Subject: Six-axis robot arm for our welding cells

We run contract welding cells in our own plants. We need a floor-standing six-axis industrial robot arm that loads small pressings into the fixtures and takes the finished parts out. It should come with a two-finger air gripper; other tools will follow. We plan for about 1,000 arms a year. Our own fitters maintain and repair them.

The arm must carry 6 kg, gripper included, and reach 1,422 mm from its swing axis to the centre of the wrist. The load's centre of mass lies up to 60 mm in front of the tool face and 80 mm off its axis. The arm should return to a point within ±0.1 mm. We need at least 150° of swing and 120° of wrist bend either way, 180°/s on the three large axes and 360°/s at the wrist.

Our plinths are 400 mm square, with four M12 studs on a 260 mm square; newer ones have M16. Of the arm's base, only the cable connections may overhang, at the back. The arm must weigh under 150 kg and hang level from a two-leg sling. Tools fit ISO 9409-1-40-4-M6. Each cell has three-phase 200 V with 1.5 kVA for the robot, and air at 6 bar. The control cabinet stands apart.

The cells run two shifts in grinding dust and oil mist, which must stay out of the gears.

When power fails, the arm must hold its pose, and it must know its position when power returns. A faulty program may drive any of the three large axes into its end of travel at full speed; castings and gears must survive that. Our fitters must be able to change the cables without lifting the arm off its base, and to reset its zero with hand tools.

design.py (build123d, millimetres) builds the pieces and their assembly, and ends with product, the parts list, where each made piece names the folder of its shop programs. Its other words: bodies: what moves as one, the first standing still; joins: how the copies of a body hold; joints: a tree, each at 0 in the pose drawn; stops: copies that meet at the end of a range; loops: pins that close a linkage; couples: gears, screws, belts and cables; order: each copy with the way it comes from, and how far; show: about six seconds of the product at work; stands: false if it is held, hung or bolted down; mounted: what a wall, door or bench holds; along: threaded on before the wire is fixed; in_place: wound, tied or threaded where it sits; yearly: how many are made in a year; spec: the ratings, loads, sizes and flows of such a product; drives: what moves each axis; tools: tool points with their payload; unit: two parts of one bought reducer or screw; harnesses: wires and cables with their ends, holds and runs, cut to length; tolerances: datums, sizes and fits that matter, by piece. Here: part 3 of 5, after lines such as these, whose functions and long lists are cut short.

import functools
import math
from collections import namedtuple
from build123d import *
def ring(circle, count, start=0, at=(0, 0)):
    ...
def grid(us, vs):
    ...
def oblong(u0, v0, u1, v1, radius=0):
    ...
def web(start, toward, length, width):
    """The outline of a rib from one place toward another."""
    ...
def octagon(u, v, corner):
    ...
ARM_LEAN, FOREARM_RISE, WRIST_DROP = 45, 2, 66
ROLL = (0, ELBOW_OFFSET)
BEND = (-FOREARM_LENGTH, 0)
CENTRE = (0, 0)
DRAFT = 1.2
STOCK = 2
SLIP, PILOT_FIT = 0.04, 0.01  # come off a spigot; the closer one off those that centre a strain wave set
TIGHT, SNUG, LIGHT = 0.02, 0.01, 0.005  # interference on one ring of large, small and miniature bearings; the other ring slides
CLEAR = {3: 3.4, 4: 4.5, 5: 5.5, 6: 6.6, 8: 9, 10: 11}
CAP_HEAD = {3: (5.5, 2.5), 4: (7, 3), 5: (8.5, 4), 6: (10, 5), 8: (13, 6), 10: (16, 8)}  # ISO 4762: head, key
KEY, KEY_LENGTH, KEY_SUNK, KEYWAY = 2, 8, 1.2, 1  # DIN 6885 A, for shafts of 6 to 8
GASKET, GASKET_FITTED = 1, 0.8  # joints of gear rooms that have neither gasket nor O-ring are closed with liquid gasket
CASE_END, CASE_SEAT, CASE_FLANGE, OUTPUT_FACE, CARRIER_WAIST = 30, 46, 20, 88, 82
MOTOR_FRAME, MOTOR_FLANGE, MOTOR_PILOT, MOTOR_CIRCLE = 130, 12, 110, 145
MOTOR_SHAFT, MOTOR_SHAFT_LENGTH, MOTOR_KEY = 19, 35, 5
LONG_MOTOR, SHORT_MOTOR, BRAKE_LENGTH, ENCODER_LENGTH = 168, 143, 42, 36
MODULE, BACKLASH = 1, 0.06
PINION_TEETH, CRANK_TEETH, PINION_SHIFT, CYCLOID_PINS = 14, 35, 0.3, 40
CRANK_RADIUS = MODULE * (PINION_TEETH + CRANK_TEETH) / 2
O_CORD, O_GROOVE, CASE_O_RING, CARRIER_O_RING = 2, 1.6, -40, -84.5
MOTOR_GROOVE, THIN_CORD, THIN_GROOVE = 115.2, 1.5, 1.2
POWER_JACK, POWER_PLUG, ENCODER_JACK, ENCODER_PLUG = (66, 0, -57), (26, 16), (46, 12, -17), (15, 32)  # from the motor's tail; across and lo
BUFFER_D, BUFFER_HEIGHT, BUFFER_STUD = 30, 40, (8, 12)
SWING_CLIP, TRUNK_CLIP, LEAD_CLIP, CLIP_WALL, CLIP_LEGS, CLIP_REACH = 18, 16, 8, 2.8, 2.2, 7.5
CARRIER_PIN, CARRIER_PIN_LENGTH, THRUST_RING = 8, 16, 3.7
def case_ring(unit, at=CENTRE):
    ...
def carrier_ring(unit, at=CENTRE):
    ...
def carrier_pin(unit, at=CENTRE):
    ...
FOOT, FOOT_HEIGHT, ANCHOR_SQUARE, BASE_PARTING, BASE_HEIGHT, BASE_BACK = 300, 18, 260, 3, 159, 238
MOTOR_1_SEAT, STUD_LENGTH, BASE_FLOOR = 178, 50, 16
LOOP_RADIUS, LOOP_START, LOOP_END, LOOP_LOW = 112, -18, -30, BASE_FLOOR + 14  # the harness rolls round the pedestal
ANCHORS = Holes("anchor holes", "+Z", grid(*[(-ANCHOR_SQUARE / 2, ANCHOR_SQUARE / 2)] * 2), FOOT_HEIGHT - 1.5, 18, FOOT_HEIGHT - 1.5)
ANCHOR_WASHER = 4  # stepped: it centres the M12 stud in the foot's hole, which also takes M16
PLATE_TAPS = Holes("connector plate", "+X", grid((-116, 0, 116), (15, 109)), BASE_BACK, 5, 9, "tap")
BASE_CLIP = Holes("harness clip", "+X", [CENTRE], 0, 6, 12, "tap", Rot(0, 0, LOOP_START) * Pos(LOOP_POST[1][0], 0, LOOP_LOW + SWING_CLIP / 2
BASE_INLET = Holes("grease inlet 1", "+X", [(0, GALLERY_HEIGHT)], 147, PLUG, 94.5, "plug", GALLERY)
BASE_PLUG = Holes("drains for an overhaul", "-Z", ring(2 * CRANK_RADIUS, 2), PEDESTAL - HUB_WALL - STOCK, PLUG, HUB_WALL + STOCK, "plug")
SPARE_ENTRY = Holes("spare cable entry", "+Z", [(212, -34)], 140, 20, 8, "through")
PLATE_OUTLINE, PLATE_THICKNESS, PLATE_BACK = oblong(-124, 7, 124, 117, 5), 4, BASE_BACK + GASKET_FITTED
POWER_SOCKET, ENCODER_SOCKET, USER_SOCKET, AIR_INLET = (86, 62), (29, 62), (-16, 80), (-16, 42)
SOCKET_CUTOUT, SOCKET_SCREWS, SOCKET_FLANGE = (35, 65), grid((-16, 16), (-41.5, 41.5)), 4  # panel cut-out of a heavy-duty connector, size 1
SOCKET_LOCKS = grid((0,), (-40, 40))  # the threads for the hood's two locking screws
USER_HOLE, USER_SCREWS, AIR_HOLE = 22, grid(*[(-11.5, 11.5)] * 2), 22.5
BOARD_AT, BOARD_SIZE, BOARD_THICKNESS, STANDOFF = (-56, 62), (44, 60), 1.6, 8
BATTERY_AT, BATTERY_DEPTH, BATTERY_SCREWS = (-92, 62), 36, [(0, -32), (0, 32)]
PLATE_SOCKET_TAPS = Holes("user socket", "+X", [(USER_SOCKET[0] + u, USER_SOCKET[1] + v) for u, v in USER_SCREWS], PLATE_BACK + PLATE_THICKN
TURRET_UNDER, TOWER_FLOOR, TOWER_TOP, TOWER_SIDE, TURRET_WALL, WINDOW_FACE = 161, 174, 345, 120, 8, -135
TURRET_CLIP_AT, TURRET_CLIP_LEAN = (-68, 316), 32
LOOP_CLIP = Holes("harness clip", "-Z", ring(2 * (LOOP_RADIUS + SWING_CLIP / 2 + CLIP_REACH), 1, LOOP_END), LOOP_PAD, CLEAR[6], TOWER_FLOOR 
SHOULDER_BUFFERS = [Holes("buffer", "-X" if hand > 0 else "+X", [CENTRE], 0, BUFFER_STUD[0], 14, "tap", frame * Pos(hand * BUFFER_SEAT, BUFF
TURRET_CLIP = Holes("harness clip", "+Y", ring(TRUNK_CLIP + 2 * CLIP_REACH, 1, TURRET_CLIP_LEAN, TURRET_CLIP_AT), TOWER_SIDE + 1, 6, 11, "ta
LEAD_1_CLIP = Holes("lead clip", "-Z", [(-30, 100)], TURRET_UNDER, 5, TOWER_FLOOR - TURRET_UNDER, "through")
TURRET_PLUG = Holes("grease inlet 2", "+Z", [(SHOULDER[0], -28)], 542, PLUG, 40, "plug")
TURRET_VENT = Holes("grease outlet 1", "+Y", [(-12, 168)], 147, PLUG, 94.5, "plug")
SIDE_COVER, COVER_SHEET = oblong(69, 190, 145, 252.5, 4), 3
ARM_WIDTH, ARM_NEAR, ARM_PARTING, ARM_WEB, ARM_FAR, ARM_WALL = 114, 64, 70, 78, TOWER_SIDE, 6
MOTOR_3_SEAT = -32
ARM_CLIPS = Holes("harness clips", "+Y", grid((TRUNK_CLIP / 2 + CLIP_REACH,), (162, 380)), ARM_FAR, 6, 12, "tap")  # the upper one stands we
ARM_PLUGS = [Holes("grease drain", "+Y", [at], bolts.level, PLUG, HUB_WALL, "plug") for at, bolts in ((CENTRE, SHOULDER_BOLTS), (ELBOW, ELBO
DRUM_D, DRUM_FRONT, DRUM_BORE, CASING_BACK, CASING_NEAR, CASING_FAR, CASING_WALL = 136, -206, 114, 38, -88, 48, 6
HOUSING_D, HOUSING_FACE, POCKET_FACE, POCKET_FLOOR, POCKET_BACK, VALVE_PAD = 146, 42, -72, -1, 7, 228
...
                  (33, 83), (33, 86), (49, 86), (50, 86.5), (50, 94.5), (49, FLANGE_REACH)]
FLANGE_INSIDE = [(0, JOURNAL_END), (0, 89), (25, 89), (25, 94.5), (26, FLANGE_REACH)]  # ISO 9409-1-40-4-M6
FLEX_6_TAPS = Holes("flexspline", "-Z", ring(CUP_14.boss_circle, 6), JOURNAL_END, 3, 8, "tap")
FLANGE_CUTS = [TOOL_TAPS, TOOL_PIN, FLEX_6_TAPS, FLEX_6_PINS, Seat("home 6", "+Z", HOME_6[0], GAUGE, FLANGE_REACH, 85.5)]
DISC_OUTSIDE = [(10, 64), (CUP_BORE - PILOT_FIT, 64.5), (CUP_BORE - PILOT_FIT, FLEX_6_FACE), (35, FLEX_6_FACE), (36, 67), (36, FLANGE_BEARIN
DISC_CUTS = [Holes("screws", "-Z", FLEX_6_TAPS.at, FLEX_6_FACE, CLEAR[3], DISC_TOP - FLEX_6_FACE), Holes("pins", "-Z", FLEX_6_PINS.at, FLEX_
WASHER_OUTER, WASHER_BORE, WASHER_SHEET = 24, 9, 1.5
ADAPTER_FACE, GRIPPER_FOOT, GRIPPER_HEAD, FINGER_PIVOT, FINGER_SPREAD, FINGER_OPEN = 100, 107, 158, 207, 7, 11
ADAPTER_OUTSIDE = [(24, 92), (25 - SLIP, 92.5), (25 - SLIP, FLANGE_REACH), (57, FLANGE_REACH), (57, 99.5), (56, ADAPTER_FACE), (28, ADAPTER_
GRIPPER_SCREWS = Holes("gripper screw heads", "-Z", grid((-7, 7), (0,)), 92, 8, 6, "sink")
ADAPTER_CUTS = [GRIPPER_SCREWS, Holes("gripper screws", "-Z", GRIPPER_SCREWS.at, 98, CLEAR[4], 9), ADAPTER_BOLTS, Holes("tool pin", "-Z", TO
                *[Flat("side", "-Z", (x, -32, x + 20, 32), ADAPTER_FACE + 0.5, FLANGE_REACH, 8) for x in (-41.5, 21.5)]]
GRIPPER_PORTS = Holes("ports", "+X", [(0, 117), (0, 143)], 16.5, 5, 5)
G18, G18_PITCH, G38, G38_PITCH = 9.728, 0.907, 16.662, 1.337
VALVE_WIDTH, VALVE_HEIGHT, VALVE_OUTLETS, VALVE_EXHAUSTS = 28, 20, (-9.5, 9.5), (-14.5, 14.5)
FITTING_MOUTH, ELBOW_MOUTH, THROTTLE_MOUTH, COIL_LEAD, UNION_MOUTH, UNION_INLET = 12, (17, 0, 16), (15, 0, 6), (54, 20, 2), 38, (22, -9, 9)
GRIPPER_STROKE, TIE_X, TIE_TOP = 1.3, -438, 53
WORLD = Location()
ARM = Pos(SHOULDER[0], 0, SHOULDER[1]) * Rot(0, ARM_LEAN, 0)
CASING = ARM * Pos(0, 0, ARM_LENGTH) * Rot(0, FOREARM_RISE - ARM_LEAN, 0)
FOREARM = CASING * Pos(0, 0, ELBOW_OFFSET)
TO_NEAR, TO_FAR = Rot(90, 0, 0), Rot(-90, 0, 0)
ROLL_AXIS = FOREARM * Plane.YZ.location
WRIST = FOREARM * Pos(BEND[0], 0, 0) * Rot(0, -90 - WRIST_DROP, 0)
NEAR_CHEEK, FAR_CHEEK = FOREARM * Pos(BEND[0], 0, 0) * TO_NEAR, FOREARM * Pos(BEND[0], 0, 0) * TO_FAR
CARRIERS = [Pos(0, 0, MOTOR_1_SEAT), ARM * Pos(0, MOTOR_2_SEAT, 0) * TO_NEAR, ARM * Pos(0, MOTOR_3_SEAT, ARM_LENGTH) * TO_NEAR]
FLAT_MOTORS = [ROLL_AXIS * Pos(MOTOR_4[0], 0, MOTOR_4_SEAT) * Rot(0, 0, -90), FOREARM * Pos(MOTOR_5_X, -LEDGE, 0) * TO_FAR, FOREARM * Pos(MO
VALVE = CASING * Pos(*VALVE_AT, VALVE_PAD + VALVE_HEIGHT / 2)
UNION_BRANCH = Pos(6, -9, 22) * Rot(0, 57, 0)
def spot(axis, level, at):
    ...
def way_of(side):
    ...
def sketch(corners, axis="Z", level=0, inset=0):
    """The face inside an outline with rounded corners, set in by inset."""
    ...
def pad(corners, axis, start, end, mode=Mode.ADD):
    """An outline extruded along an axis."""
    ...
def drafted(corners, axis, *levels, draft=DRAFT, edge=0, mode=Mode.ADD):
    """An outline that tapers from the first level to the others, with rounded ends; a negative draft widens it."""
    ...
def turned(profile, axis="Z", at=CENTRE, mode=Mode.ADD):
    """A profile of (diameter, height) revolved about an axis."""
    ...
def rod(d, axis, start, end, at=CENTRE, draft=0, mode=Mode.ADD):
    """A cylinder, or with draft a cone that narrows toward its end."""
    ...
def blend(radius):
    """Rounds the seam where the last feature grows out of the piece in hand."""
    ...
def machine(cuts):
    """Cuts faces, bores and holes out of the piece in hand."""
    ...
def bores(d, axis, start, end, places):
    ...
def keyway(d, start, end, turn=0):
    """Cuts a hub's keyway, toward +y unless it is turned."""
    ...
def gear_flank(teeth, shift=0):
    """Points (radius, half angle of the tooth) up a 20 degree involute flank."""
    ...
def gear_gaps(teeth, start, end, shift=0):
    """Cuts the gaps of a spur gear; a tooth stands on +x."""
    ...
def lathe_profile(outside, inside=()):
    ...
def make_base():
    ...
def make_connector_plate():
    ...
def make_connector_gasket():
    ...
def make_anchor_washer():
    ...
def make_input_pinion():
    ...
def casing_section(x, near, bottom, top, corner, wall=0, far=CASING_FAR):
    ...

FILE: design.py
@functools.cache
def casing_skin():
    with BuildPart() as pocket:
        drafted(POCKET_ROOM, "Y", POCKET_FACE - 3, POCKET_FLOOR, edge=1.5)
        drafted(oblong(-110, 54, -80, 86, 5), "Y", POCKET_FACE - 3, -40)
        rod(DRUM_D, "X", DRUM_FRONT, -80, ROLL, mode=Mode.SUBTRACT)
    with BuildPart() as valve_pad:
        drafted(oblong(-180, 190, -125, VALVE_PAD + STOCK, 1.5), "Y", 0, -32, 48)
        pad([(-190, 50), (-190, -22), (-146, -22), (-145, -31, 8), (-124, -31, 10), (-124, 50)], "Z", 180, 240, Mode.INTERSECT)
    with BuildPart() as skin:
        turned([(0, DRUM_FRONT - 4), (DRUM_D, DRUM_FRONT - 4), (DRUM_D, -84, 10), (96, -60), (0, -60)], "X", ROLL)
        loft([casing_section(*row) for row in CASING_ROWS], ruled=True)
        drafted(oblong(DRUM_FRONT - STOCK - 0.5, 0, CASING_BACK + STOCK + 0.5, 240), "Y", 0, -100, 100, draft=0.6, mode=Mode.INTERSECT)
        drafted(MOTOR_PLATE, "Y", 0, MOTOR_3_SEAT - STOCK, 26)
        turned([(0, -6), (HOUSING_D - 12, -6), (HOUSING_D + 2, 0), (HOUSING_D, HOUSING_FACE + STOCK), (0, HOUSING_FACE + STOCK)], "Y")
        drafted(STOP_LUGS, "Y", 0, STOP_LUG_TOP)
        drafted(HOME_TAB, "Y", 0, 16)
        drafted(POCKET_BLOCK, "Y", 0, POCKET_FACE - STOCK, POCKET_BACK, draft=0.6)
        drafted(oblong(-152, 110, -92, 153, 3), "Y", -30, -69, edge=1)
        drafted(oblong(-195, 145, -147, 163, 6), "Y", -50, -71, edge=1)
        rod(38, "Y", CASING_NEAR + 1, CASING_NEAR - 3, (-20, 150), 35)
        add(valve_pad.part)
        drafted(oblong(-75, 195, -51, 224, 2), "Y", 0, -12, 12)
        blend(2)
        rod(24, "Y", 30, CASING_CLIP.level, CASING_CLIP.at[0], 2)  # boss for the clip post
        add(pocket.part, mode=Mode.SUBTRACT)
    return skin.part


@functools.cache
def casing_cores():
    with BuildPart() as drum:
        turned(DRUM_ROOM, "X", ROLL)
    with BuildPart() as jacket:
        loft([casing_section(x, *row[1:], CASING_WALL + 2) for x, row in zip((-87, -55), CASING_ROWS[::2])], ruled=True)
        pad([(-87, 38, 3), (-20, 60), (24, 60), (24, 104), (-32, 104), (-32, 92, 3), (-55, 92, 3), (-55, 112), (-87, 112)], "Y", -25, 18)
        bores(88, "X", -90, -50, [ROLL])
        bores(54, "X", -90, -50, [MOTOR_4])
        bores(HOUSING_D - 8, "Y", -30, 30, [CENTRE])
        bores(22, "Y", -30, 30, MOTOR_3_TAPS.at)
        bores(16, "Y", 33, CASING_FAR, CASING_CLIP.at)
        bores(12, "Y", -30, -22, CASING_SIDE_TAP.at)  # the boss keeps that hole blind
    with BuildPart() as box:
        add(jacket.solids().sort_by(SortBy.VOLUME)[-1])
        extrude(casing_section(MOTOR_4_SEAT + STOCK, *CASING_ROWS[-1][1:], CASING_WALL), 110, dir=(1, 0, 0))
        for y, z in REAR_COVER_TAPS.at:
            pad(oblong(y - 5 - 6 * (y < 0), z - 5, y + 5 + 6 * (y > 0), z + 5, 4.5), "X", 20, 80, Mode.SUBTRACT)
        rod(34, "X", -30, -68, MOTOR_4)
    with BuildPart() as housing:
        turned([(0, -55), (102, -55), (104, 0), (104, 16), (129, 16), (129, HOUSING_FACE + STOCK), (127, 65), (0, 65)], "Y")
    return [drum.part, box.part, housing.part]


def make_elbow_casing():
    with BuildPart() as casing:
        add(casing_skin())
        add(casing_cores(), mode=Mode.SUBTRACT)
        machine(CASING_CUTS)
    return casing.part


def rear_cover_skin():
    with BuildPart() as room:
        loft([casing_section(x - 4 * (k > 1) - (k == 1) * 2, near, *rest, 4, CASING_FAR + CASING_NEAR - near + 6 * (k > 2)) for k, (x, near, *rest) in enumerate(REAR_COVER_ROWS)], ruled=True)
        for y, z in REAR_COVER_TAPS.at:
            drafted(oblong(y - 7 - 20 * (y < 0), z - 8, y + 7 + 20 * (y > 0), z + 8, 7), "X", CASING_BACK, 90, draft=-2, mode=Mode.SUBTRACT)
    with BuildPart() as skin:
        loft([casing_section(x, near, *rest, 0, CASING_FAR + CASING_NEAR - near + 6 * (k > 2)) for k, (x, near, *rest) in enumerate(REAR_COVER_ROWS)], ruled=True)
        drafted(oblong(-36, 84, 4, 104, 5), "X", CASING_BACK, 58, draft=4, edge=2)
        add(room.part, mode=Mode.SUBTRACT)
        for y, z in REAR_COVER_TAPS.at:
            drafted(oblong(y - 4.5 - 20 * (y < 0), z - 5, y + 4.5 + 20 * (y > 0), z + 5, 4.5), "X", REAR_SCREW_FACE, 90, draft=-DRAFT, mode=Mode.SUBTRACT)
    return skin.part


def make_casing_rear_cover():
    with BuildPart() as cover:
        add(rear_cover_skin())
        machine(REAR_COVER_CUTS)
    return cover.part


def make_rear_gasket():
    with BuildPart() as gasket:
        extrude(casing_section(CASING_BACK, *CASING_ROWS[-1][1:]), GASKET, dir=(1, 0, 0))
        extrude(casing_section(CASING_BACK, *CASING_ROWS[-1][1:], CASING_WALL), GASKET, dir=(1, 0, 0), mode=Mode.SUBTRACT)
        for at in REAR_COVER_TAPS.at:
            rod(11, "X", CASING_BACK, CASING_BACK + GASKET, at)
        bores(CLEAR[4], "X", CASING_BACK, CASING_BACK + GASKET, REAR_COVER_TAPS.at)
    return gasket.part


def make_casing_side_cover():
    with BuildPart() as cover:
        pad(POCKET_BLOCK, "Y", POCKET_FACE, POCKET_FACE - COVER_SHEET)
        bores(CLEAR[4], "Y", POCKET_FACE, POCKET_FACE - COVER_SHEET, POCKET_TAPS.at)
    return cover.part


def make_roll_housing():
    with BuildPart() as housing:
        turned(lathe_profile(ROLL_HOUSING_OUTSIDE, ROLL_HOUSING_INSIDE))
        machine(ROLL_HOUSING_CUTS)
    return housing.part


def make_index_plate():
    with BuildPart() as plate:
        pad(INDEX_PLATE, "X", INDEX_TAPS.level, INDEX_TAPS.level - COVER_SHEET)
        bores(CLEAR[4], "X", INDEX_TAPS.level, INDEX_TAPS.level - COVER_SHEET, INDEX_TAPS.at)
    return plate.part


def make_roll_shaft():
    with BuildPart() as shaft:
        turned(lathe_profile(ROLL_SHAFT_OUTSIDE, ROLL_SHAFT_INSIDE))
        machine(ROLL_SHAFT_CUTS)
    return shaft.part


def make_cable_guide():
    with BuildPart() as guide:
        turned(lathe_profile(GUIDE_OUTSIDE, GUIDE_INSIDE))
    return guide.part


def make_roll_gear():
    with BuildPart() as gear:
        turned(lathe_profile(ROLL_GEAR_OUTSIDE, ROLL_GEAR_INSIDE))
        machine(ROLL_GEAR_CUTS)
        gear_gaps(ROLL_GEAR_TEETH, *ROLL_GEAR_FACE)
    return gear.part


def make_roll_pinion():
    with BuildPart() as pinion:
        turned(lathe_profile(ROLL_PINION_OUTSIDE, ROLL_PINION_INSIDE))
        machine(ROLL_PINION_CUTS)
        keyway(FLAT_SHAFT, ROLL_PINION_FACE[0], ROLL_PINION_INSIDE[-1][1], -90)
        gear_gaps(ROLL_PINION_TEETH, *ROLL_PINION_FACE)
    return pinion.part


# ======== Forearm
@functools.cache
def forearm_skin():
    radius, side = FOREARM_RADIUS + 1.2, FOREARM_SIDE + STOCK
    with BuildPart() as window:
        drafted(FOREARM_WINDOW, "Y", 0, -side - 1, side + 1, draft=-1)
        for at in COVER_SCREWS[4:]:
            turned([(0, -side - 2), (9, -side - 2), (11.5, 0), (9, side + 2), (0, side + 2)], "Y", at, Mode.SUBTRACT)
        for taps, level in ((LEDGE_TAPS[0], -LEDGE - STOCK), (LEDGE_TAPS[1], LEDGE + STOCK), (FOREARM_CLIP, -LEDGE)):
            half = taps.d / 2 + RIB_FLANK
            for x, z in taps.at:
                drafted(oblong(x - half, math.copysign(RIB_CREST, z), x + half, math.copysign(RIB_ROOT, z), 4), "Y", 0, level, draft=1, mode=Mode.SUBTRACT)
        for hand in (-1, 1):
            drafted(oblong(FORK_ROOT, hand * FEED_RIB_CREST, FOREARM_BACK + radius, hand * RIB_ROOT), "Y", 0, -FEED_RIB_HALF, FEED_RIB_HALF, draft=2, mode=Mode.SUBTRACT)
    with BuildPart() as skin:
        rod(NECK_D, "X", ROLL_FACE - NECK_FLANGE, FOREARM_BACK)
        for flute in NECK_FLUTES:
            for hand in (-1, 1):
                pad([(hand * c[0], *c[1:]) for c in flute], "X", ROLL_FACE - NECK_FLANGE, FOREARM_BACK, Mode.SUBTRACT)
        rod(NECK_D + 2, "X", ROLL_FACE - NECK_FLANGE, ROLL_FACE + 8)
        drafted(oblong(-400, -50, ROLL_FACE + 4 + STOCK, 50), "Y", 0, -50, 50, draft=0.6, mode=Mode.INTERSECT)
        drafted(oblong(BEND[0] - radius, -radius, FOREARM_BACK + radius, radius, radius), "Y", 0, -side, side)
        add(window.part, mode=Mode.SUBTRACT)
    return skin.part


@functools.cache
def forearm_cores():
    with BuildPart() as neck:
        turned(NECK_ROOM, "X")
    with BuildPart() as fork:
        pad([(-720, -FORK_GAP), (FORK_ROOT, -FORK_GAP, 6), (FORK_ROOT, FORK_GAP, 6), (-720, FORK_GAP)], "Z", -65, 65)
        turned([(0, -72), (58, -72), (61, 0), (58, 72), (0, 72)], "Y", BEND)
    return [neck.part, fork.part]


def make_forearm():
    with BuildPart() as forearm:
        add(forearm_skin())
        add(forearm_cores(), mode=Mode.SUBTRACT)
        machine(FOREARM_CUTS)
    return forearm.part


def forearm_cover_skin():
    def trough(section):
        with BuildPart() as body:
            pad(section[1:-1] + [(-c[0], *c[1:]) for c in section[-2:0:-1]], "X", -COVER_LENGTH / 2, COVER_LENGTH / 2)
            for hand in (-1, 1):
                end = hand * COVER_LENGTH / 2
                revolve(sketch([(-hand * c[0], *c[1:]) for c in section], "X", end), Axis((end, 0, 0), (0, 0, 1)), 180)
        return body.part

    with BuildPart() as room:
        add(trough(COVER_ROOM))
        for at in COVER_CUTS[0].at:
            rod(14, "Z", -2, 24, at, -2, Mode.SUBTRACT)
    with BuildPart() as skin:
        add(trough(COVER_SECTION))
        add(room.part, mode=Mode.SUBTRACT)
        for at in COVER_CUTS[0].at:
            rod(9.6, "Z", COVER_SCREW_FACE, 24, at, -2, Mode.SUBTRACT)
    return skin.part


def make_forearm_cover():
    with BuildPart() as cover:
        add(forearm_cover_skin())
        machine(COVER_CUTS)
    return cover.part


def make_forearm_gasket():
    with BuildPart() as gasket:
        with BuildSketch():
            SlotCenterToCenter(COVER_LENGTH, 2 * FOREARM_RADIUS)
            SlotCenterToCenter(COVER_LENGTH, 81, mode=Mode.SUBTRACT)
            with Locations(*COVER_CUTS[0].at):
                Circle(4.25)
                Circle(CLEAR[4] / 2, mode=Mode.SUBTRACT)
        extrude(amount=GASKET)
    return gasket.part

def make_motor_plate():
    with BuildPart() as plate:
        with BuildSketch():
            add(sketch(WRIST_PLATE))
            Circle(FLAT_PILOT / 2 + 0.15, mode=Mode.SUBTRACT)
            with Locations(*WRIST_PLATE_SLOTS):
                SlotCenterToCenter(4, CLEAR[4], mode=Mode.SUBTRACT)
        extrude(amount=MOTOR_PLATE_SHEET)
        machine(MOTOR_PLATE_CUTS)
    return plate.part


# ======== Wrist
def make_spline_carrier():
    with BuildPart() as carrier:
        turned(lathe_profile(CARRIER_OUTSIDE, CARRIER_INSIDE))
        machine(CARRIER_CUTS)
    return carrier.part


def make_fork_cheek():
    with BuildPart() as cheek:
        turned(lathe_profile(CHEEK_OUTSIDE, CHEEK_INSIDE))
        machine(CHEEK_CUTS)
    return cheek.part


def make_cheek_shim():
    with BuildPart() as shim:
        with BuildSketch():
            Circle(CHEEK_RIM / 2)
            Circle(CHEEK_BORE / 2 + 0.3, mode=Mode.SUBTRACT)
            with Locations(*[at for holes in CHEEK_CUTS for at in holes.at]):
                Circle(CLEAR[3] / 2, mode=Mode.SUBTRACT)
        extrude(amount=CHEEK_SHIM)
    return shim.part


def make_input_cap():
    with BuildPart() as cap:
        turned(lathe_profile(INPUT_CAP_OUTSIDE, INPUT_CAP_INSIDE))
        bores(RING_GROOVE[0], "Z", *RING_GROOVE[1:], [CENTRE])
        machine(INPUT_CAP_CUTS)
    return cap.part


def make_clamp_ring():
    with BuildPart() as clamp:
        turned(lathe_profile(CLAMP_RING_OUTSIDE, CLAMP_RING_INSIDE))
        machine(CLAMP_RING_CUTS)
    return clamp.part


def make_wave_shaft():
    with BuildPart() as shaft:
        turned(lathe_profile(WAVE_SHAFT))
        machine(WAVE_SHAFT_CUTS)
    return shaft.part


def make_cross_shaft():
    with BuildPart() as shaft:
        turned(lathe_profile(CROSS_SHAFT))
        machine(CROSS_SHAFT_CUTS)
    return shaft.part


def make_bevel_shaft():
    with BuildPart() as shaft:
        turned(lathe_profile(BEVEL_SHAFT))
        machine(BEVEL_SHAFT_CUTS)
    return shaft.part


@functools.cache
def wrist_body_skin():
    with BuildPart() as skin:
        drafted(WRIST_OUTLINE, "Y", 0, -WRIST_SIDE, WRIST_SIDE, edge=2)
        for x, y in grid((-1, 1), (-1, 1)):
            loft([sketch([(x * (24 + out), y * 36), (x * 54, y * (6 + out)), (x * 54, y * 36)], "Z", z) for z, out in ((22, 13), (42, 0), (62, 0))], ruled=True, mode=Mode.SUBTRACT)
        for way in (-1, 1):
            rod(59, "Y", way * WRIST_SIDE, way * (WRIST_BEARING + 1), draft=5, mode=Mode.SUBTRACT)
    return skin.part


@functools.cache
def wrist_body_cores():
    with BuildPart() as room:
        turned([(0, 0), (17, 0), (17, 36), (53, 36), (53, 85), (0, 85)])
        rod(19, "Y", 0, 45, draft=1)
        drafted([(-29, -29, 29), (29, -29, 29), (29, 15, 4), (-29, 15, 4)], "Y", 0, -12, 18, edge=3)
    return [room.part]


def make_wrist_body():
    with BuildPart() as body:
        add(wrist_body_skin())
        add(wrist_body_cores(), mode=Mode.SUBTRACT)
        machine(WRIST_CUTS)
    return body.part


def make_bearing_retainer():
    with BuildPart() as retainer:
        with BuildSketch():
            Circle(RETAINER_OUTER / 2)
            Circle(RETAINER_BORE / 2, mode=Mode.SUBTRACT)
            with Locations(*RETAINER_TAPS.at):
                Circle(CLEAR[3] / 2, mode=Mode.SUBTRACT)
        extrude(amount=RETAINER_SHEET)
    return retainer.part


def make_flange_housing():
    with BuildPart() as housing:
        pad(HEAD_NECK, "Z", 45, NECK_END)
        pad(HEAD, "Z", NECK_END, HOUSING_TOP)
        machine(FLANGE_HOUSING_CUTS)
    return housing.part


def make_flange_cap():
    with BuildPart() as cap:
        pad(HEAD, "Z", 79, HEAD_END)
        machine(FLANGE_CAP_CUTS)
    return cap.part


def make_tool_flange():
    with BuildPart() as flange:
        turned(lathe_profile(FLANGE_OUTSIDE, FLANGE_INSIDE))
        machine(FLANGE_CUTS)
    return flange.part


def make_bearing_disc():
    with BuildPart() as disc:
        turned(lathe_profile(DISC_OUTSIDE))
        machine(DISC_CUTS)
    return disc.part


def make_flexspline_washer():
    with BuildPart() as washer:
        with BuildSketch():
            Circle(WASHER_OUTER / 2)
            Circle(WASHER_BORE / 2, mode=Mode.SUBTRACT)
            with Locations(*FLEX_6_TAPS.at):
                Circle(CLEAR[3] / 2, mode=Mode.SUBTRACT)
        extrude(amount=WASHER_SHEET)
    return washer.part


def make_gripper_adapter():
    with BuildPart() as adapter:
        turned(lathe_profile(ADAPTER_OUTSIDE))
        machine(ADAPTER_CUTS)
    return adapter.part


# ======== Bought parts; windings, rolling elements, cycloid discs, strain wave teeth and the valve's spool are left out
def hex_socket(across, top, depth, at=CENTRE, axis="Z"):
    pad(ring(across / math.cos(math.pi / 6), 6, 0, at), axis, top, top - depth, Mode.SUBTRACT)


@functools.cache
def make_screw(d, length):
    head, key = CAP_HEAD[d]
    with BuildPart() as screw:
        turned([(0, -length), (0.8 * d, -length), (d, 0.1 * d - length), (d, 0), (head, 0), (head, 0.9 * d), (head - 0.2 * d, d), (0, d)])
        hex_socket(key, d, 0.55 * d)
    return screw.part


@functools.cache
def make_set_screw(d, length):
    with BuildPart() as screw:
        turned([(0, -length), (0.7 * d, -length), (d, 0.15 * d - length), (d, 0), (0, 0)])
        hex_socket(d / 2, 0, length / 2)
    return screw.part


@functools.cache
def make_ring(bore, outer, width):
    with BuildPart() as part:
        turned([(bore, 0), (outer, 0), (outer, width), (bore, width)])
    return part.part


def make_retaining_ring():
    with BuildPart() as part:
        add(make_ring(*RETAINING_RING))
        pad(oblong(0, -2, RETAINING_RING[1], 2), "Z", -1, 1, Mode.SUBTRACT)
    return part.part


@functools.cache
def make_race(bore, outer, width, inner, balls=0, flange=None):
    """One ring of a bearing; balls is the size of the row that joins the two, which is drawn as a torus on the inner ring."""
    wall = 0.32 * (outer - bore)
    with BuildPart() as race:
        low, high = (bore, bore + wall) if inner else (bore + wall + 0.1, outer)
        turned([(low, 0, 0.3), (high, 0, 0.3), (high, width, 0.3), (low, width, 0.3)])
        if flange:
            turned(oblong(high - 1, width - flange[1], flange[0], width))
        if balls:
            with Locations((0, 0, width / 2)):
                Torus((bore + wall) / 2, balls / 2 + 0.05 * (not inner), mode=Mode.ADD if inner else Mode.SUBTRACT)
    return race.part


@functools.cache
def make_shaft_seal(bore, outer, width):
    with BuildPart() as seal:
        turned([(bore + 1.5, 0), (outer, 0), (outer, width), (outer - 2.5, width), (outer - 2.5, 1.2), (bore + 3, 1.2), (bore + 3, 0.85 * width), (bore + 1, 0.85 * width), (bore - 0.3, 0.65 * width), (bore + 1.5, 0.35 * width)])
    return seal.part


@functools.cache
def make_o_ring(seat):
    with BuildPart() as seal:
        Torus(seat / 2 - O_GROOVE + O_CORD / 2, O_CORD / 2)
    return seal.part


@functools.cache
def make_thin_o_ring(bore):
    with BuildPart() as seal:
        Torus((bore + THIN_CORD) / 2, THIN_CORD / 2)
    return seal.part


@functools.cache
def make_nut(d, across, height):
    with BuildPart() as nut:
        pad(ring(across / math.cos(math.pi / 6), 6), "Z", 0, height)
        turned([(d, 0), (across, 0), (1.2 * across, 0.06 * across), (1.2 * across, height - 0.06 * across), (across - 0.4, height), (d, height)], mode=Mode.INTERSECT)
    return nut.part


def make_anchor_stud():
    with BuildPart() as stud:
        turned([(0, -STUD_LENGTH), (12, -STUD_LENGTH), (12, -1), (10, 0), (0, 0)])
    return stud.part


def make_standoff(d, corners, length, stud):
    with BuildPart() as standoff:
        pad(ring(corners, 6), "Z", 0, length)
        rod(d, "Z", 0, -stud)
        bores(d, "Z", length - 6, length, [CENTRE])
    return standoff.part


@functools.cache
def make_buffer():
    with BuildPart() as buffer:
        turned([(0, 0), (BUFFER_D, 0), (BUFFER_D, BUFFER_HEIGHT, 1.5), (0, BUFFER_HEIGHT)])
        rod(BUFFER_STUD[0], "Z", 0, -BUFFER_STUD[1])
    return buffer.part


@functools.cache
def make_pin(d, length, oversize=SNUG, pull=0):
    """A dowel; pull is the thread by which it is drawn."""
    with BuildPart() as pin:
        turned([(0, 0), (0.8 * d, 0), (d + oversize, 0.1 * d), (d + oversize, length - 0.1 * d), (0.8 * d, length), (0, length)])
        if pull:
            bores(pull, "Z", 0, 1.5 * pull, [CENTRE])
    return pin.part


@functools.cache
def make_diamond_pin():
    """Its head bears along y only, so that it clocks a carrier and leaves the centring to the pilot."""
    with BuildPart() as pin:
        d, half = CARRIER_PIN, CARRIER_PIN_LENGTH / 2
        turned([(0, 0), (d - 1.6, 0), (d - SNUG, 0.8), (d - SNUG, half), (d + SNUG, half), (d + SNUG, 2 * half - 0.8), (d - 1.6, 2 * half), (0, 2 * half)])
        for hand in (-1, 1):
            pad([(hand * x, y) for x, y in ((0.5, -4.5), (3, 0), (0.5, 4.5), (5, 4.5), (5, -4.5))], "Z", 0, half, Mode.SUBTRACT)
    return pin.part


@functools.cache
def make_key():
    with BuildPart() as key:
        pad(oblong(-KEY / 2, -KEY_LENGTH / 2, KEY / 2, KEY_LENGTH / 2, KEY / 2), "Y", 0, KEY)
    return key.part


@functools.cache
def make_clip(d, screw):
    """Rubber-lined P-clip; the origin is its screw, the bundle runs along y."""
    at, half = (-d / 2 - CLIP_REACH, d / 2 + CLIP_WALL), 1.25 * screw
    with BuildPart() as clip:
        rod(d + 2 * CLIP_WALL - 1, "Y", -half, half, at)
        pad([(at[0], -half), (screw - 0.5, -half, 4), (screw - 0.5, half, 4), (at[0], half)], "Z", 0, CLIP_LEGS)
        bores(d, "Y", -half, half, [at])
        bores(screw + 0.4, "Z", 0, CLIP_LEGS, [CENTRE])
    return clip.part


def make_grommet(bore, hole, wall):
    with BuildPart() as grommet:
        turned([(bore, -wall - 2, 1), (hole + 3, -wall - 2, 1), (hole + 3, -wall), (hole, -wall), (hole, 0), (hole + 3, 0), (hole + 3, 2, 1), (bore, 2, 1)])
    return grommet.part


@functools.cache
def make_motor_stator(length):
    end, half = length - BRAKE_LENGTH - ENCODER_LENGTH, MOTOR_FRAME / 2
    with BuildPart() as stator:
        pad(oblong(-half, -half, half, half, 22), "Z", 0, MOTOR_FLANGE)
        turned([(0, -6), (MOTOR_PILOT - 1, -6), (MOTOR_PILOT - 0.02, -5.5), (MOTOR_PILOT - 0.02, 0), (0, 0)])
        pad(octagon(60, 60, 29), "Z", MOTOR_FLANGE, end)
        with BuildSketch(Plane.XY.offset(MOTOR_FLANGE)):
            with PolarLocations(60, 4):
                with Locations(*grid((0,), (-28, -22, 22, 28))):
                    Rectangle(6, 3)
        extrude(amount=end - MOTOR_FLANGE)
        bores(CLEAR[8], "Z", 0, MOTOR_FLANGE, ring(MOTOR_CIRCLE, 4, 45))
        for at in ring(123, 4, 34):
            rod(7, "Z", end, end + 4, at)
            hex_socket(3, end + 4, 2.2, at)
        turned([(0, -6), (25.06, -6), (25.06, 14), (66, 14), (66, end - 8), (20.06, end - 8), (20.06, end), (0, end)], mode=Mode.SUBTRACT)
    return stator.part


@functools.cache
def make_motor_rotor(length):
    end, cap = length - BRAKE_LENGTH - ENCODER_LENGTH, length - ENCODER_LENGTH
    with BuildPart() as rotor:
        turned([(0, -20), (5, -20), (5, -MOTOR_SHAFT_LENGTH), (MOTOR_SHAFT - 1, -MOTOR_SHAFT_LENGTH), (MOTOR_SHAFT - 0.01, 0.5 - MOTOR_SHAFT_LENGTH), (MOTOR_SHAFT - 0.01, -7), (25, -7), (25, 14.2), (64, 14.2), (64, end - 8.2), (20, end - 8.2),
                (20, end + 10), (80, end + 10), (80, end + 15), (20, end + 15), (20, cap - 1), (8, cap - 1), (8, cap + 14), (44, cap + 14), (44, cap + 16), (0, cap + 16)])
        pad(oblong(6, 0.01 - MOTOR_KEY / 2, 11.2, MOTOR_KEY / 2 - 0.01), "Z", -24, -10)
    return rotor.part


@functools.cache
def make_motor_brake():
    """The origin is the motor's tail, as for the encoder and the jacks."""
    front, back = -BRAKE_LENGTH - ENCODER_LENGTH, -ENCODER_LENGTH
    with BuildPart() as brake:
        turned([(21, front), (114, front), (114, back - 10, 3), (98, back - 10), (96, back, 3), (21, back), (21, front + 15.3), (82, front + 15.3), (82, front + 9.7), (21, front + 9.7)])
        with BuildSketch(Plane.XY.offset(front + 14)):
            for middle in (90, 180, 270):
                with PolarLocations(58, 7, middle - 27, 54, endpoint=True):
                    Rectangle(11, 4)
        extrude(amount=15)
        pad(oblong(30, -25, POWER_JACK[0], 25, 4), "Z", front + 2, back - 2)
        bores(0.7 * POWER_PLUG[0], "X", POWER_JACK[0] - 5, POWER_JACK[0], [POWER_JACK[1:]])
        for at in ring(86, 4, 45):
            rod(8, "Z", back, back + 4, at)
            hex_socket(4, back + 4, 2.5, at)
    return brake.part


@functools.cache
def make_motor_encoder():
    with BuildPart() as encoder:
        drafted([(-38, -38, 38), (22, -38, 12), (26, -22), (ENCODER_JACK[0], -22, 4), (ENCODER_JACK[0], 22, 4), (26, 22), (22, 38, 12), (-38, 38, 38)], "Z", -ENCODER_LENGTH, 0, draft=0, edge=3)
        bores(56, "Z", -ENCODER_LENGTH, -6, [CENTRE])
        bores(0.7 * ENCODER_PLUG[0], "X", ENCODER_JACK[0] - 5, ENCODER_JACK[0], [ENCODER_JACK[1:]])
        bores(5, "Z", -2, 0, grid((38,), (-13, 13)))
    return encoder.part


@functools.cache
def make_motor_plug(d, length):
    with BuildPart() as plug:
        turned([(0, -5), (0.7 * d, -5), (0.7 * d, 0), (d, 0), (d, 0.35 * length), (0.85 * d, 0.35 * length), (0.85 * d, 0.6 * length), (d, 0.6 * length), (d, 0.85 * length), (0.6 * d, length), (0, length)], "X")
    return plug.part


def o_ring_groove(d, level):
    turned([(d - 2 * O_GROOVE, level - 1.4), (d + 1, level - 1.4), (d + 1, level + 1.4), (d - 2 * O_GROOVE, level + 1.4)], mode=Mode.SUBTRACT)


@functools.cache
def make_cycloid_case(unit):
    under = -CASE_SEAT - CASE_FLANGE
    with BuildPart() as case:
        turned([(CARRIER_WAIST + 0.06, -CASE_END), (unit.pilot - 1, -CASE_END), (unit.pilot - 0.02, -CASE_END - 0.5), (unit.pilot - 0.02, -CASE_SEAT), (unit.flange, -CASE_SEAT), (unit.flange, under),
                (unit.body, under), (unit.body, -78), (unit.carrier + 0.06, -78), (unit.carrier + 0.06, -70.4), (CARRIER_WAIST + 0.06, -70.4)])
        o_ring_groove(unit.pilot, CASE_O_RING)
        bores(CLEAR[unit.screw], "Z", under, -CASE_SEAT, case_ring(unit))
    return case.part


@functools.cache
def make_cycloid_carrier(unit):
    with BuildPart() as carrier:
        turned([(34, -OUTPUT_FACE), (unit.carrier - 1, -OUTPUT_FACE), (unit.carrier - 0.02, 0.5 - OUTPUT_FACE), (unit.carrier - 0.02, -70.5), (CARRIER_WAIST, -70.5), (CARRIER_WAIST, 0.1 - CASE_END),
                (unit.carrier - 8, 0.1 - CASE_END), (unit.carrier - 8, -25), (34, -25)])
        o_ring_groove(unit.carrier, CARRIER_O_RING)
        bores(39, "Z", -OUTPUT_FACE, -71.9, ring(2 * CRANK_RADIUS, 2))
        bores(12.06, "Z", -72, -25, ring(2 * CRANK_RADIUS, 2))
        bores(unit.carrier_screw, "Z", -OUTPUT_FACE, 15 - OUTPUT_FACE, carrier_ring(unit))
        bores(CARRIER_PIN + 2 * SNUG, "Z", -OUTPUT_FACE, CARRIER_PIN_LENGTH / 2 + 1 - OUTPUT_FACE, carrier_pin(unit))
    return carrier.part


@functools.cache
def make_crank_gear():
    with BuildPart() as crank:
        turned([(0, -83), (12, -83), (12, -80), (MODULE * (CRANK_TEETH + 2 - 2 * PINION_SHIFT), -80), (MODULE * (CRANK_TEETH + 2 - 2 * PINION_SHIFT), -72), (12, -72), (12, -24.9), (14, -24.9), (14, -23.5), (0, -23.5)])
        gear_gaps(CRANK_TEETH, -80, -72, -PINION_SHIFT)
    return crank.part


@functools.cache
def make_flat_motor():
    half = FLAT_FRAME / 2
    with BuildPart() as motor:
        pad(oblong(-half, -half, half, half, 8), "Z", 0, FLAT_FLANGE)
        rod(FLAT_PILOT - 0.02, "Z", -3, 0)
        pad(octagon(half, half, 17), "Z", FLAT_FLANGE, 34)
        turned([(0, 34), (58, 34), (58, 58, 2), (50, 58), (49, FLAT_LENGTH, 3), (0, FLAT_LENGTH)])  # brake and encoder
        pad(oblong(10, -12, FLAT_JACK, 12, 2), "Z", 52, FLAT_LENGTH - 1)
        for level, (wide, high, deep) in zip(FLAT_JACKS, ((5.2, 3.7, 6), (5.2, 2.3, 3))):
            pad(oblong(-wide, level - high, wide, level + high), "X", FLAT_JACK, FLAT_JACK - deep, Mode.SUBTRACT)
        bores(CLEAR[4], "Z", 0, FLAT_FLANGE, ring(FLAT_CIRCLE, 4, 45))
        turned([(0, -3), (8.06, -3), (8.06, 6), (33, 6), (33, 32), (8.06, 32), (8.06, 66), (0, 66)], mode=Mode.SUBTRACT)
    return motor.part


@functools.cache
def make_flat_rotor():
    with BuildPart() as rotor:
        turned([(0, -25), (7, -25), (FLAT_SHAFT - 0.01, -24.5), (FLAT_SHAFT - 0.01, 6.1), (32, 6.1), (32, 31.9), (FLAT_SHAFT, 31.9), (FLAT_SHAFT, 65), (0, 65)])
        pad(oblong(FLAT_SHAFT / 2 - SHAFT_FLAT, -4, 5, 4), "Z", -25, -7, Mode.SUBTRACT)
        machine([keyseat(FLAT_SHAFT, MOTOR_KEY_AT)])
    return rotor.part


def make_hollow_housing():
    with BuildPart() as case:
        turned([(26.06, -25.5), (72.4, -25.5), (73.98, -24.7), (73.98, 0), (95, 0), (95, 8), (74, 8), (74, 15), (62.06, 15), (62.06, 10.1), (68.1, 10.1), (68.1, 4.9), (62.06, 4.9), (62.06, 2), (26.06, 2)])
        bores(3.5, "Z", 0, 8, ring(84, 12))
    return case.part


def make_hollow_output():
    with BuildPart() as disc:
        turned([(26.9, 2.3), (62, 2.3), (62, 5), (68, 5), (68, 10), (61.98, 10), (61.98, 18.5), (61, 19), (26.9, 19)])
        bores(4, "Z", 12, 19, ROLL_SHAFT_BOLTS.at)
    return disc.part


def make_hollow_input():
    with BuildPart() as shaft:
        turned([(21, -31.5), (33, -31.5), (33.98, -31), (33.98, -25.7), (26, -25.7), (26, 20), (21, 20)])
        bores(3, "Z", -31.5, -27, ROLL_GEAR_CUTS[0].at)
    return shaft.part


def make_circular_spline(cup):
    with BuildPart() as spline:
        turned([(1.002 * cup.pitch_d, 0), (cup.outer - 1, 0), (cup.outer - PILOT_FIT, 0.5), (cup.outer - PILOT_FIT, cup.width), (1.002 * cup.pitch_d, cup.width)])
        bores(3.5, "Z", 0, cup.width, ring(cup.circle, cup.screws))
    return spline.part


def make_flexspline(cup, pins):
    d, low = 0.993 * cup.pitch_d, -cup.depth
    with BuildPart() as spline:
        turned([(CUP_BORE, low), (cup.boss, low), (cup.boss, low + 1), (d - 0.5, low + 1, 1.5), (d - 0.5, -0.5), (d, 0), (d, cup.width), (d - 1.5, cup.width), (d - 1.5, low + 1.5, 1),
                (cup.boss, low + 1.5), (cup.boss, low + CUP_FLOOR), (CUP_BORE, low + CUP_FLOOR)])
        bores(cup.boss_screw + 0.5, "Z", low, low + CUP_FLOOR, ring(cup.boss_circle, 6))
        bores(FLEX_PIN + 2 * SNUG, "Z", low, low + CUP_FLOOR, pins.at)
    return spline.part


def make_wave_generator(cup, screw_at):
    hub = (-cup.hub_length, cup.width) if screw_at < 0 else (0, cup.width + cup.hub_length)
    with BuildPart() as plug:
        rod(0.993 * cup.pitch_d - 1.56, "Z", 0, cup.width - 0.3)
        turned([(0.77 * cup.pitch_d, cup.width - 2), (0.87 * cup.pitch_d, cup.width - 2), (0.87 * cup.pitch_d, cup.width), (0.77 * cup.pitch_d, cup.width)], mode=Mode.SUBTRACT)
        rod(cup.hub, "Z", *hub)
        bores(cup.shaft + LIGHT, "Z", *hub, [CENTRE])
        keyway(cup.shaft, *hub, 0 if screw_at < 0 else 180)
        bores(3, "X", 0, cup.hub / 2, [(0, screw_at)])
    return plug.part


@functools.cache
def make_pulley(teeth):
    """HTD 3M, for a belt 9 wide, with two flanges and no hub."""
    d, flange = teeth * BELT_PITCH / math.pi - 0.76, 1.2
    rim = [(8.01, 0), (d + 3, 0), (d + 3, flange), (d, flange)]
    with BuildPart() as pulley:
        turned([*rim, *[(size, PULLEY_WIDTH - z) for size, z in rim[::-1]]])
        with BuildSketch(Plane.XY.offset(flange)):
            with PolarLocations(d / 2, teeth):
                RectangleRounded(2.56, 2, 0.85)
        extrude(amount=PULLEY_WIDTH - 2 * flange, mode=Mode.SUBTRACT)
        bores(3, "X", 0, d / 2, [(0, PULLEY_WIDTH / 2)])
        keyway(8, 0, PULLEY_WIDTH)
    return pulley.part


def belt_shape(driven, centres):
    big, small = driven * BELT_PITCH / math.tau, MOTOR_PULLEY * BELT_PITCH / math.tau
    lean = math.asin((big - small) / centres)
    return big, small, lean, centres * math.cos(lean)


def make_belt(driven, centres, teeth):
    big, small, lean, run = belt_shape(driven, centres)
    wrap = small * (math.pi - 2 * lean)

    def point(s, out):
        x, r, turn, on = ((0, big, lean, s) if s < run else (centres, small, lean + (s - run) / small, 0) if s < run + wrap else
                          (centres, small, math.pi - lean, s - run - wrap) if s < 2 * run + wrap else (0, big, math.pi - lean + (s - 2 * run - wrap) / big, 0))
        return x + (r + out) * math.sin(turn) + on * math.cos(turn), (r + out) * math.cos(turn) - on * math.sin(turn)

    with BuildPart() as belt:
        with BuildSketch():
            with BuildLine():
                ends = [point(s, 0.8) for s in (0, run, run + wrap, 2 * run + wrap)]
                Line(ends[0], ends[1])
                ThreePointArc(ends[1], (centres + small + 0.8, 0), ends[2])
                Line(ends[2], ends[3])
                ThreePointArc(ends[3], (-big - 0.8, 0), ends[0])
            make_face()
        extrude(amount=BELT_WIDTH / 2, both=True)
        pad([point(k * BELT_PITCH + s, out) for k in range(teeth) for s, out in ((-1, -0.38), (-0.45, -1.5), (0.45, -1.5), (1, -0.38))], "Z", -BELT_WIDTH, BELT_WIDTH, Mode.SUBTRACT)
    return belt.part


@functools.cache
def make_mitre_gear():
    """Straight mitre gear with the apex of its pitch cone at the origin."""
    pitch, virtual = MODULE * MITRE_TEETH / 2, MITRE_TEETH * math.sqrt(2)
    flank = [(r, math.pi / virtual - half) for r, half in gear_flank(virtual)]
    flank.append((flank[-1][0] + 1, flank[-1][1]))
    gap = [Vector(r * math.cos(a) / math.sqrt(2), hand * r * math.sin(a), 2 * pitch - r * math.cos(a) / math.sqrt(2)) for hand in (1, -1) for r, a in flank[::hand]]
    with BuildPart() as gear:
        turned([(8.01, 8), (12, 8), (15, 6.5), (21.4, 9.3), (16, 12), (16, MITRE_BACK), (8.01, MITRE_BACK)])
        cutter = loft([Face(Wire.make_polygon([p * size for p in gap])) for size in (0.6, 1.1)], ruled=True, mode=Mode.PRIVATE)
        add([cutter.rotate(Axis.Z, 360 * (k + 0.5) / MITRE_TEETH) for k in range(MITRE_TEETH)], mode=Mode.SUBTRACT)
        bores(3, "X", 0, 9, [(0, MITRE_SCREW)])
        keyway(8, 6, MITRE_BACK)
    return gear.part


@functools.cache
def make_multipole_socket():
    wide, high = SOCKET_CUTOUT[0] / 2 - 0.3, SOCKET_CUTOUT[1] / 2 - 0.3
    with BuildPart() as socket:
        pad(oblong(-21.5, -46.5, 21.5, 46.5, 4), "X", 0, SOCKET_FLANGE)
        pad(oblong(-wide, -high, wide, high, 3), "X", -18, SOCKET_FLANGE + 2)
        pad(oblong(1.5 - wide, 1.5 - high, wide - 1.5, high - 1.5, 2), "X", -9, SOCKET_FLANGE + 2, Mode.SUBTRACT)
        with BuildSketch(Plane.YZ.offset(-9)):
            with GridLocations(4.8, 6, 6, 7):
                Circle(0.8)
        extrude(amount=10)
        bores(5, "X", 0, SOCKET_FLANGE, SOCKET_LOCKS)
        bores(CLEAR[4], "X", 0, SOCKET_FLANGE, SOCKET_SCREWS)
    return socket.part


def make_user_socket():
    with BuildPart() as socket:
        pad(oblong(-15.5, -15.5, 15.5, 15.5, 3), "X", 0, 2)
        rod(USER_HOLE - 0.5, "X", -18, 5)
        bores(17, "X", -6, 5, [CENTRE])
        with BuildSketch(Plane.YZ.offset(-6)):
            with Locations(CENTRE, *ring(6, 5), *ring(12.5, 11)):
                Circle(0.6)
        extrude(amount=8)
        bores(CLEAR[3], "X", 0, 2, USER_SCREWS)
    return socket.part


def make_entry_plug():
    with BuildPart() as plug:
        turned([(0, -6), (SPARE_ENTRY.d, -6), (SPARE_ENTRY.d, 0), (26, 0), (26, 3, 1), (0, 3)])
        pad(ring(15, 6), "Z", 3, 9)
    return plug.part


def make_air_inlet():
    with BuildPart() as inlet:
        pad(ring(31, 6), "X", 0, 5)
        turned([(4, -18), (13, -18), (13, -12), (22, -12), (22, 1), (4, 1)], "X")
        turned([(0, -18), (4, -18), (4, -6), (G38, -6), (G38, 5), (0, 5)], "X", mode=Mode.SUBTRACT)
    return inlet.part


def make_battery():
    with BuildPart() as pack:
        pad(oblong(-9, -37, 9, 37, 4), "X", 0, -3)
        pad(oblong(-9.5, -27, 9.5, 27, 5), "X", 0, -BATTERY_DEPTH)
        bores(CLEAR[3], "X", 0, -3, BATTERY_SCREWS)
    return pack.part


def make_valve():
    side, top = VALVE_WIDTH / 2, VALVE_HEIGHT / 2
    with BuildPart() as valve:
        pad(oblong(-side, -top, side, top, 1), "X", -27, 27)
        bores(G18, "Y", -side, 7 - side, grid((0, *VALVE_EXHAUSTS), (0,)))
        bores(G18, "Y", side, side - 7, grid(VALVE_OUTLETS, (0,)))
        bores(3.3, "Z", -top, top, [(x - VALVE_AT[0], y - VALVE_AT[1]) for x, y in VALVE_TAPS.at])
    return valve.part


def make_valve_coil():
    with BuildPart() as coil:
        pad(oblong(-13, -9.5, 13, 10, 1), "X", 27, 43)
        pad(oblong(-14, -9, 14, 14, 2), "X", 43, 66)
        pad(oblong(46, -6, 63, 11, 2), "Y", 14, COIL_LEAD[1])
        turned([(0, 66), (11, 66), (11, 70), (16, 70), (16, 77, 1), (0, 77)], "X")
    return coil.part


@functools.cache
def make_silencer():
    with BuildPart() as silencer:
        rod(G18, "Z", -6, 0)
        pad(ring(13.6, 6, 30), "Z", 0, 4)
        turned([(0, 4), (10.5, 4), (8, 9, 2), (0, 9)])
    return silencer.part


@functools.cache
def make_push_in_fitting():
    with BuildPart() as fitting:
        turned([(0, -6), (G18, -6), (G18, 1), (9, 1), (9, FITTING_MOUTH, 1), (0, FITTING_MOUTH)])
        pad(ring(13.6, 6, 30), "Z", 0, 6)
        bores(2.5, "Z", -6, FITTING_MOUTH, [CENTRE])
    return fitting.part


def make_push_in_elbow():
    with BuildPart() as elbow:
        turned([(0, -6), (G18, -6), (G18, 1), (11, 1), (11, ELBOW_MOUTH[2] + 6, 4), (0, ELBOW_MOUTH[2] + 6)])
        pad(ring(13.6, 6, 30), "Z", 0, 5)
        turned([(0, 0), (10, 0), (10, 14), (11.5, 14), (11.5, ELBOW_MOUTH[0]), (0, ELBOW_MOUTH[0])], "X", ELBOW_MOUTH[1:])
        bores(4.5, "Z", -6, ELBOW_MOUTH[2] + 2.5, [CENTRE])
        bores(4, "X", 0, ELBOW_MOUTH[0], [ELBOW_MOUTH[1:]])
    return elbow.part


@functools.cache
def make_speed_controller():
    with BuildPart() as valve:
        turned([(0, -4), (5, -4), (5, 0), (10, 0), (10, 11, 1), (7, 11), (7, 16), (3, 16), (3, 20), (5.5, 20), (5.5, 25), (0, 25)])
        turned([(0, 0), (8.5, 0), (8.5, 11), (10, 11), (10, THROTTLE_MOUTH[0]), (0, THROTTLE_MOUTH[0])], "X", THROTTLE_MOUTH[1:])
        bores(2.5, "Z", -4, THROTTLE_MOUTH[2] + 2, [CENTRE])
        bores(3, "X", 0, THROTTLE_MOUTH[0], [THROTTLE_MOUTH[1:]])
    return valve.part


def make_y_union():
    with BuildPart() as branch:
        rod(11, "Z", -3, 22)
        drafted(oblong(-12, -6.2, 12, 6.2, 6), "Z", UNION_MOUTH, 19, draft=0, edge=4)
        bores(6, "Z", UNION_MOUTH - 12, UNION_MOUTH, grid((-6, 6), (0,)))
    with BuildPart() as union:
        pad(oblong(-6, -16, 9, 6, 3), "Z", 0, 3)
        rod(12, "Z", 0, 25, (6, -9))
        rod(11, "X", 6, UNION_INLET[0], UNION_INLET[1:])
        add(branch.part.moved(UNION_BRANCH))
        bores(4, "X", 10, UNION_INLET[0], [UNION_INLET[1:]])
        bores(CLEAR[4], "Z", 0, 3, [CENTRE])
    return union.part


def make_hose_stub():
    with BuildPart() as stub:
        turned([(0, -12), (6, -12), (6, 8), (9, 12), (9, 62), (5, 66), (5, 86, 2), (0, 86)])
    return stub.part


def make_hose_tie():
    """A long cable tie round the forearm, its covers and the two hoses."""
    half = [(FOREARM_SIDE + h, w + 0.05, r) for w, h, r in [(FOREARM_RADIUS, 0, 0), *COVER_SECTION[2:4]]]
    side = [(30, 48.3), *half, *[(y, -z, r) for y, z, r in half[::-1]]]
    band = [(4, TIE_TOP, 4), *side, (0, -48.8), *[(-c[0], *c[1:]) for c in side[::-1]], (-4, TIE_TOP, 4)]
    with BuildPart() as tie:
        extrude(sketch(band, "X", -2.4, -1.3), 4.8, dir=(1, 0, 0))
        pad(oblong(half[1][0], 10, half[1][0] + 5, 18, 1), "X", -4, 4)
        extrude(sketch(band, "X", -4, -0.02), 8, dir=(1, 0, 0), mode=Mode.SUBTRACT)
    return tie.part

def make_gripper_body():
    cheek = [(-16.5, GRIPPER_HEAD), (16.5, GRIPPER_HEAD), (16.5, 208, 4), (11, 214, 3), (-11, 214, 3), (-16.5, 208, 4)]
    with BuildPart() as body:
        pad(oblong(-16.5, -14, 16.5, 14, 2), "Z", GRIPPER_FOOT, GRIPPER_HEAD)
        for x, y in grid((-8, 0, 8), (-14, 14)):
            pad(oblong(x - 1.5, y - 1, x + 1.5, y + 1), "Z", GRIPPER_FOOT + 6, GRIPPER_HEAD, Mode.SUBTRACT)
        pad(cheek, "Y", -10, 10)
        pad(web((-16, GRIPPER_FOOT + 4), (-40, GRIPPER_FOOT - 16), 27, 1.5), "Y", 4, 12)  # tab for a switch lead
        pad(oblong(-17, -6, 17, 6), "Z", 192, 215, Mode.SUBTRACT)
        for at in grid((-FINGER_SPREAD, FINGER_SPREAD), (FINGER_PIVOT,)) + grid((-10, 10), (167,)):
            turned([(0, -12), (8, -12, 1), (8, -10), (4, -10), (4, 10), (8, 10), (8, 12, 1), (0, 12)], "Y", at)
            for way in (-1, 1):
                hex_socket(2.5, 12 * way, 1.5 * way, at, "Y")
        bores(4, "Y", -10, 10, grid((-12, 12), (176, 188)))
        turned([(0, 124), (24.06, 124), (24.06, 138), (8.06, 138), (8.06, 193), (0, 193)], mode=Mode.SUBTRACT)
        bores(4, "Z", GRIPPER_FOOT, GRIPPER_FOOT + 9, GRIPPER_SCREWS.at)
        machine([GRIPPER_PORTS])
    return body.part


def make_gripper_piston():
    with BuildPart() as piston:
        turned([(0, 124 + GRIPPER_STROKE), (24, 124 + GRIPPER_STROKE), (24, 138), (8, 138), (8, 196), (0, 196)])
        pad(oblong(-2.3, -1.5, 2.3, 1.5), "Z", 196, FINGER_PIVOT + 2.3)
        rod(3, "Y", -5.5, 5.5, (0, FINGER_PIVOT))
    return piston.part


@functools.cache
def make_finger():
    """The origin is its pivot; drawn open."""
    with BuildPart() as jaw:
        pad([(-3, 0), (3.5, 0), (3.5, 9), (1, 12), (1, 40, 2), (-6.8, 40, 1), (-6.8, 10), (-3, 6)], "Y", -5.9, 5.9)
        pad([(-7, -1), (7, -1), (7, 4), (3.5, 39.5, 3), (-3.5, 39.5, 3), (-7, 4)], "X", -8, 5, Mode.INTERSECT)
    with BuildPart() as finger:
        rod(8, "Y", -5.9, 5.9)
        add(jaw.part.rotate(Axis.Y, FINGER_OPEN))
        pad(oblong(-8.8, -3.2, 0, 3.2), "Y", 1.8, 5.9)
        pad(oblong(-10, -1.53, -5, 1.53), "Y", 1.8, 5.9, Mode.SUBTRACT)
        bores(4.05, "Y", -6, 6, [CENTRE])
    return finger.part


# ======== Placing
def over(frame, holes, grip=0):
    """Where the screws of a hole pattern sit, with grip between their heads and the holes' mouths."""
    out = way_of(holes.side)
    return [frame * holes.frame * Plane(spot(holes.side, holes.level, at) + out * grip, z_dir=out).location for at in holes.at]


def on_flat(frame, d, level, length):
    return frame * Pos(d / 2 - SHAFT_FLAT + length, 0, level) * Rot(0, 90, 0)


def clip_at(frame, holes, turn):
    """A clip whose screw lies toward turn, seen from the bundle."""
    return frame * holes.frame * Plane(spot(holes.side, holes.level, holes.at[0]), spot(holes.side, 0, ring(2, 1, turn)[0]), way_of(holes.side)).location


def place(frame, *point):
    return [round(v, 3) for v in (frame * Pos(*point)).position]


def heading(frame, *way):
    return [round(v, 6) for v in ((frame * Pos(*way)).position - frame.position).normalized()]


SWING_CLIPS = [clip_at(WORLD, BASE_CLIP, 90), clip_at(WORLD, LOOP_CLIP, LOOP_END)]
TRUNK_CLIPS = [clip_at(WORLD, TURRET_CLIP, TURRET_CLIP_LEAN), *[clip_at(ARM, ARM_CLIPS._replace(at=[at]), 0) for at in ARM_CLIPS.at], clip_at(CASING, CASING_CLIP._replace(level=ARM_FAR), CASING_CLIP_LEAN)]
LEAD_CLIPS = [clip_at(WORLD, LEAD_1_CLIP._replace(side="+Z", level=TOWER_FLOOR), 90), clip_at(CASING, LEAD_3_CLIP, 180), clip_at(FOREARM, FOREARM_CLIP, 90)]
BUFFERS = [over(WORLD, holes)[0] for holes in SHOULDER_BUFFERS]
PLUGS = [p for frame, patterns in ((WORLD, [BASE_PLUG, TURRET_PLUG]), (ARM, ARM_PLUGS), (CASING, CASING_PLUGS), (WRIST, WRIST_PLUGS), (WORLD, [TURRET_VENT, BASE_INLET])) for holes in patterns for p in over(frame, holes)]
CRANKS = [carrier * Rot(0, 0, turn) * Pos(CRANK_RADIUS, 0, 0) for carrier in CARRIERS for turn in (0, 180)]
_, _small, _lean, _run = belt_shape(BEND_PULLEY, BEND_CENTRES)
INPUT_5 = NEAR_CHEEK * Rot(0, 0, -math.degrees(_lean))
ROTORS = [FLAT_MOTORS[0], FLAT_MOTORS[1] * Rot(0, 0, math.degrees(_lean + (-_run % BELT_PITCH) / _small)), FLAT_MOTORS[2]]
INPUT_6 = WRIST * Rot(0, 0, (180 - WRIST_DROP) % (360 / MITRE_TEETH) - 180 / MITRE_TEETH)
ROLL_PINION = ROLL_AXIS * Pos(MOTOR_4[0], 0, 0)
HUBS = [(ROTORS[1], 8, LEDGE - PULLEY_SCREW, MOTOR_KEY_AT), (ROTORS[2], 8, LEDGE - PULLEY_SCREW, MOTOR_KEY_AT), (INPUT_5, 8, PULLEY_SCREW, PULLEY_SCREW), (INPUT_5, 8, WAVE_5_SCREW, WAVE_KEY),
        (FAR_CHEEK, 8, PULLEY_SCREW, PULLEY_SCREW), (FAR_CHEEK, 8, MITRE_SCREW, MITRE_KEY), (INPUT_6, 8, MITRE_SCREW, MITRE_KEY), (INPUT_6, 6, WAVE_6_SCREW, WAVE_KEY)]  # shaft, its diameter, set screw, key
PLATE_FACE = PLATE_BACK + PLATE_THICKNESS
INLET_ELBOW = VALVE * Pos(0, -VALVE_WIDTH / 2, 0) * TO_NEAR * Rot(0, 0, -35)
OUTLETS = [VALVE * Pos(x, VALVE_WIDTH / 2, 0) * TO_FAR for x in VALVE_OUTLETS]
THROTTLES = [WRIST * Plane((GRIPPER_PORTS.level, *at), x_dir=(0, 0.7, 1), z_dir=(1, 0, 0)).location for at in GRIPPER_PORTS.at]
CASING_GROMMET = CASING * Pos(CASING_ENTRY[0], CASING_FAR, CASING_ENTRY[1]) * TO_FAR

if __name__ == "__main__":
    pinion, forearm_cover, motor_plate, stud, standoff = make_input_pinion(), make_forearm_cover(), make_motor_plate(), make_anchor_stud(), make_standoff(3, 6.3, STANDOFF, PLATE_THICKNESS)
    anchor_washer, forearm_gasket = make_anchor_washer(), make_forearm_gasket()
    assembly = Compound(children=[
        WORLD * make_base(),  # Base-1
        *[Pos(*at, STUD_LENGTH) * stud for at in ANCHORS.at],  # Anchor stud
        *[p * anchor_washer for p in over(WORLD, ANCHORS)],  # Anchor washer
        *[p * make_nut(12, 18, 10.8) for p in over(WORLD, ANCHORS, ANCHOR_WASHER)],  # Anchor nut
        WORLD * make_connector_plate(),  # Connector plate-1
        WORLD * make_connector_gasket(),  # Connector gasket-1
        *[p * make_screw(5, 12) for p in over(WORLD, PLATE_TAPS, PLATE_FACE - BASE_BACK)],  # Connector plate screw
        Pos(PLATE_FACE, *POWER_SOCKET) * make_multipole_socket(),  # Power socket-1
        Pos(PLATE_FACE, *ENCODER_SOCKET) * make_multipole_socket(),  # Encoder socket-1
        Pos(PLATE_FACE, *USER_SOCKET) * make_user_socket(),  # User socket-1
        *[p * make_screw(3, 6) for p in over(WORLD, PLATE_SOCKET_TAPS, 2)],  # Socket screw
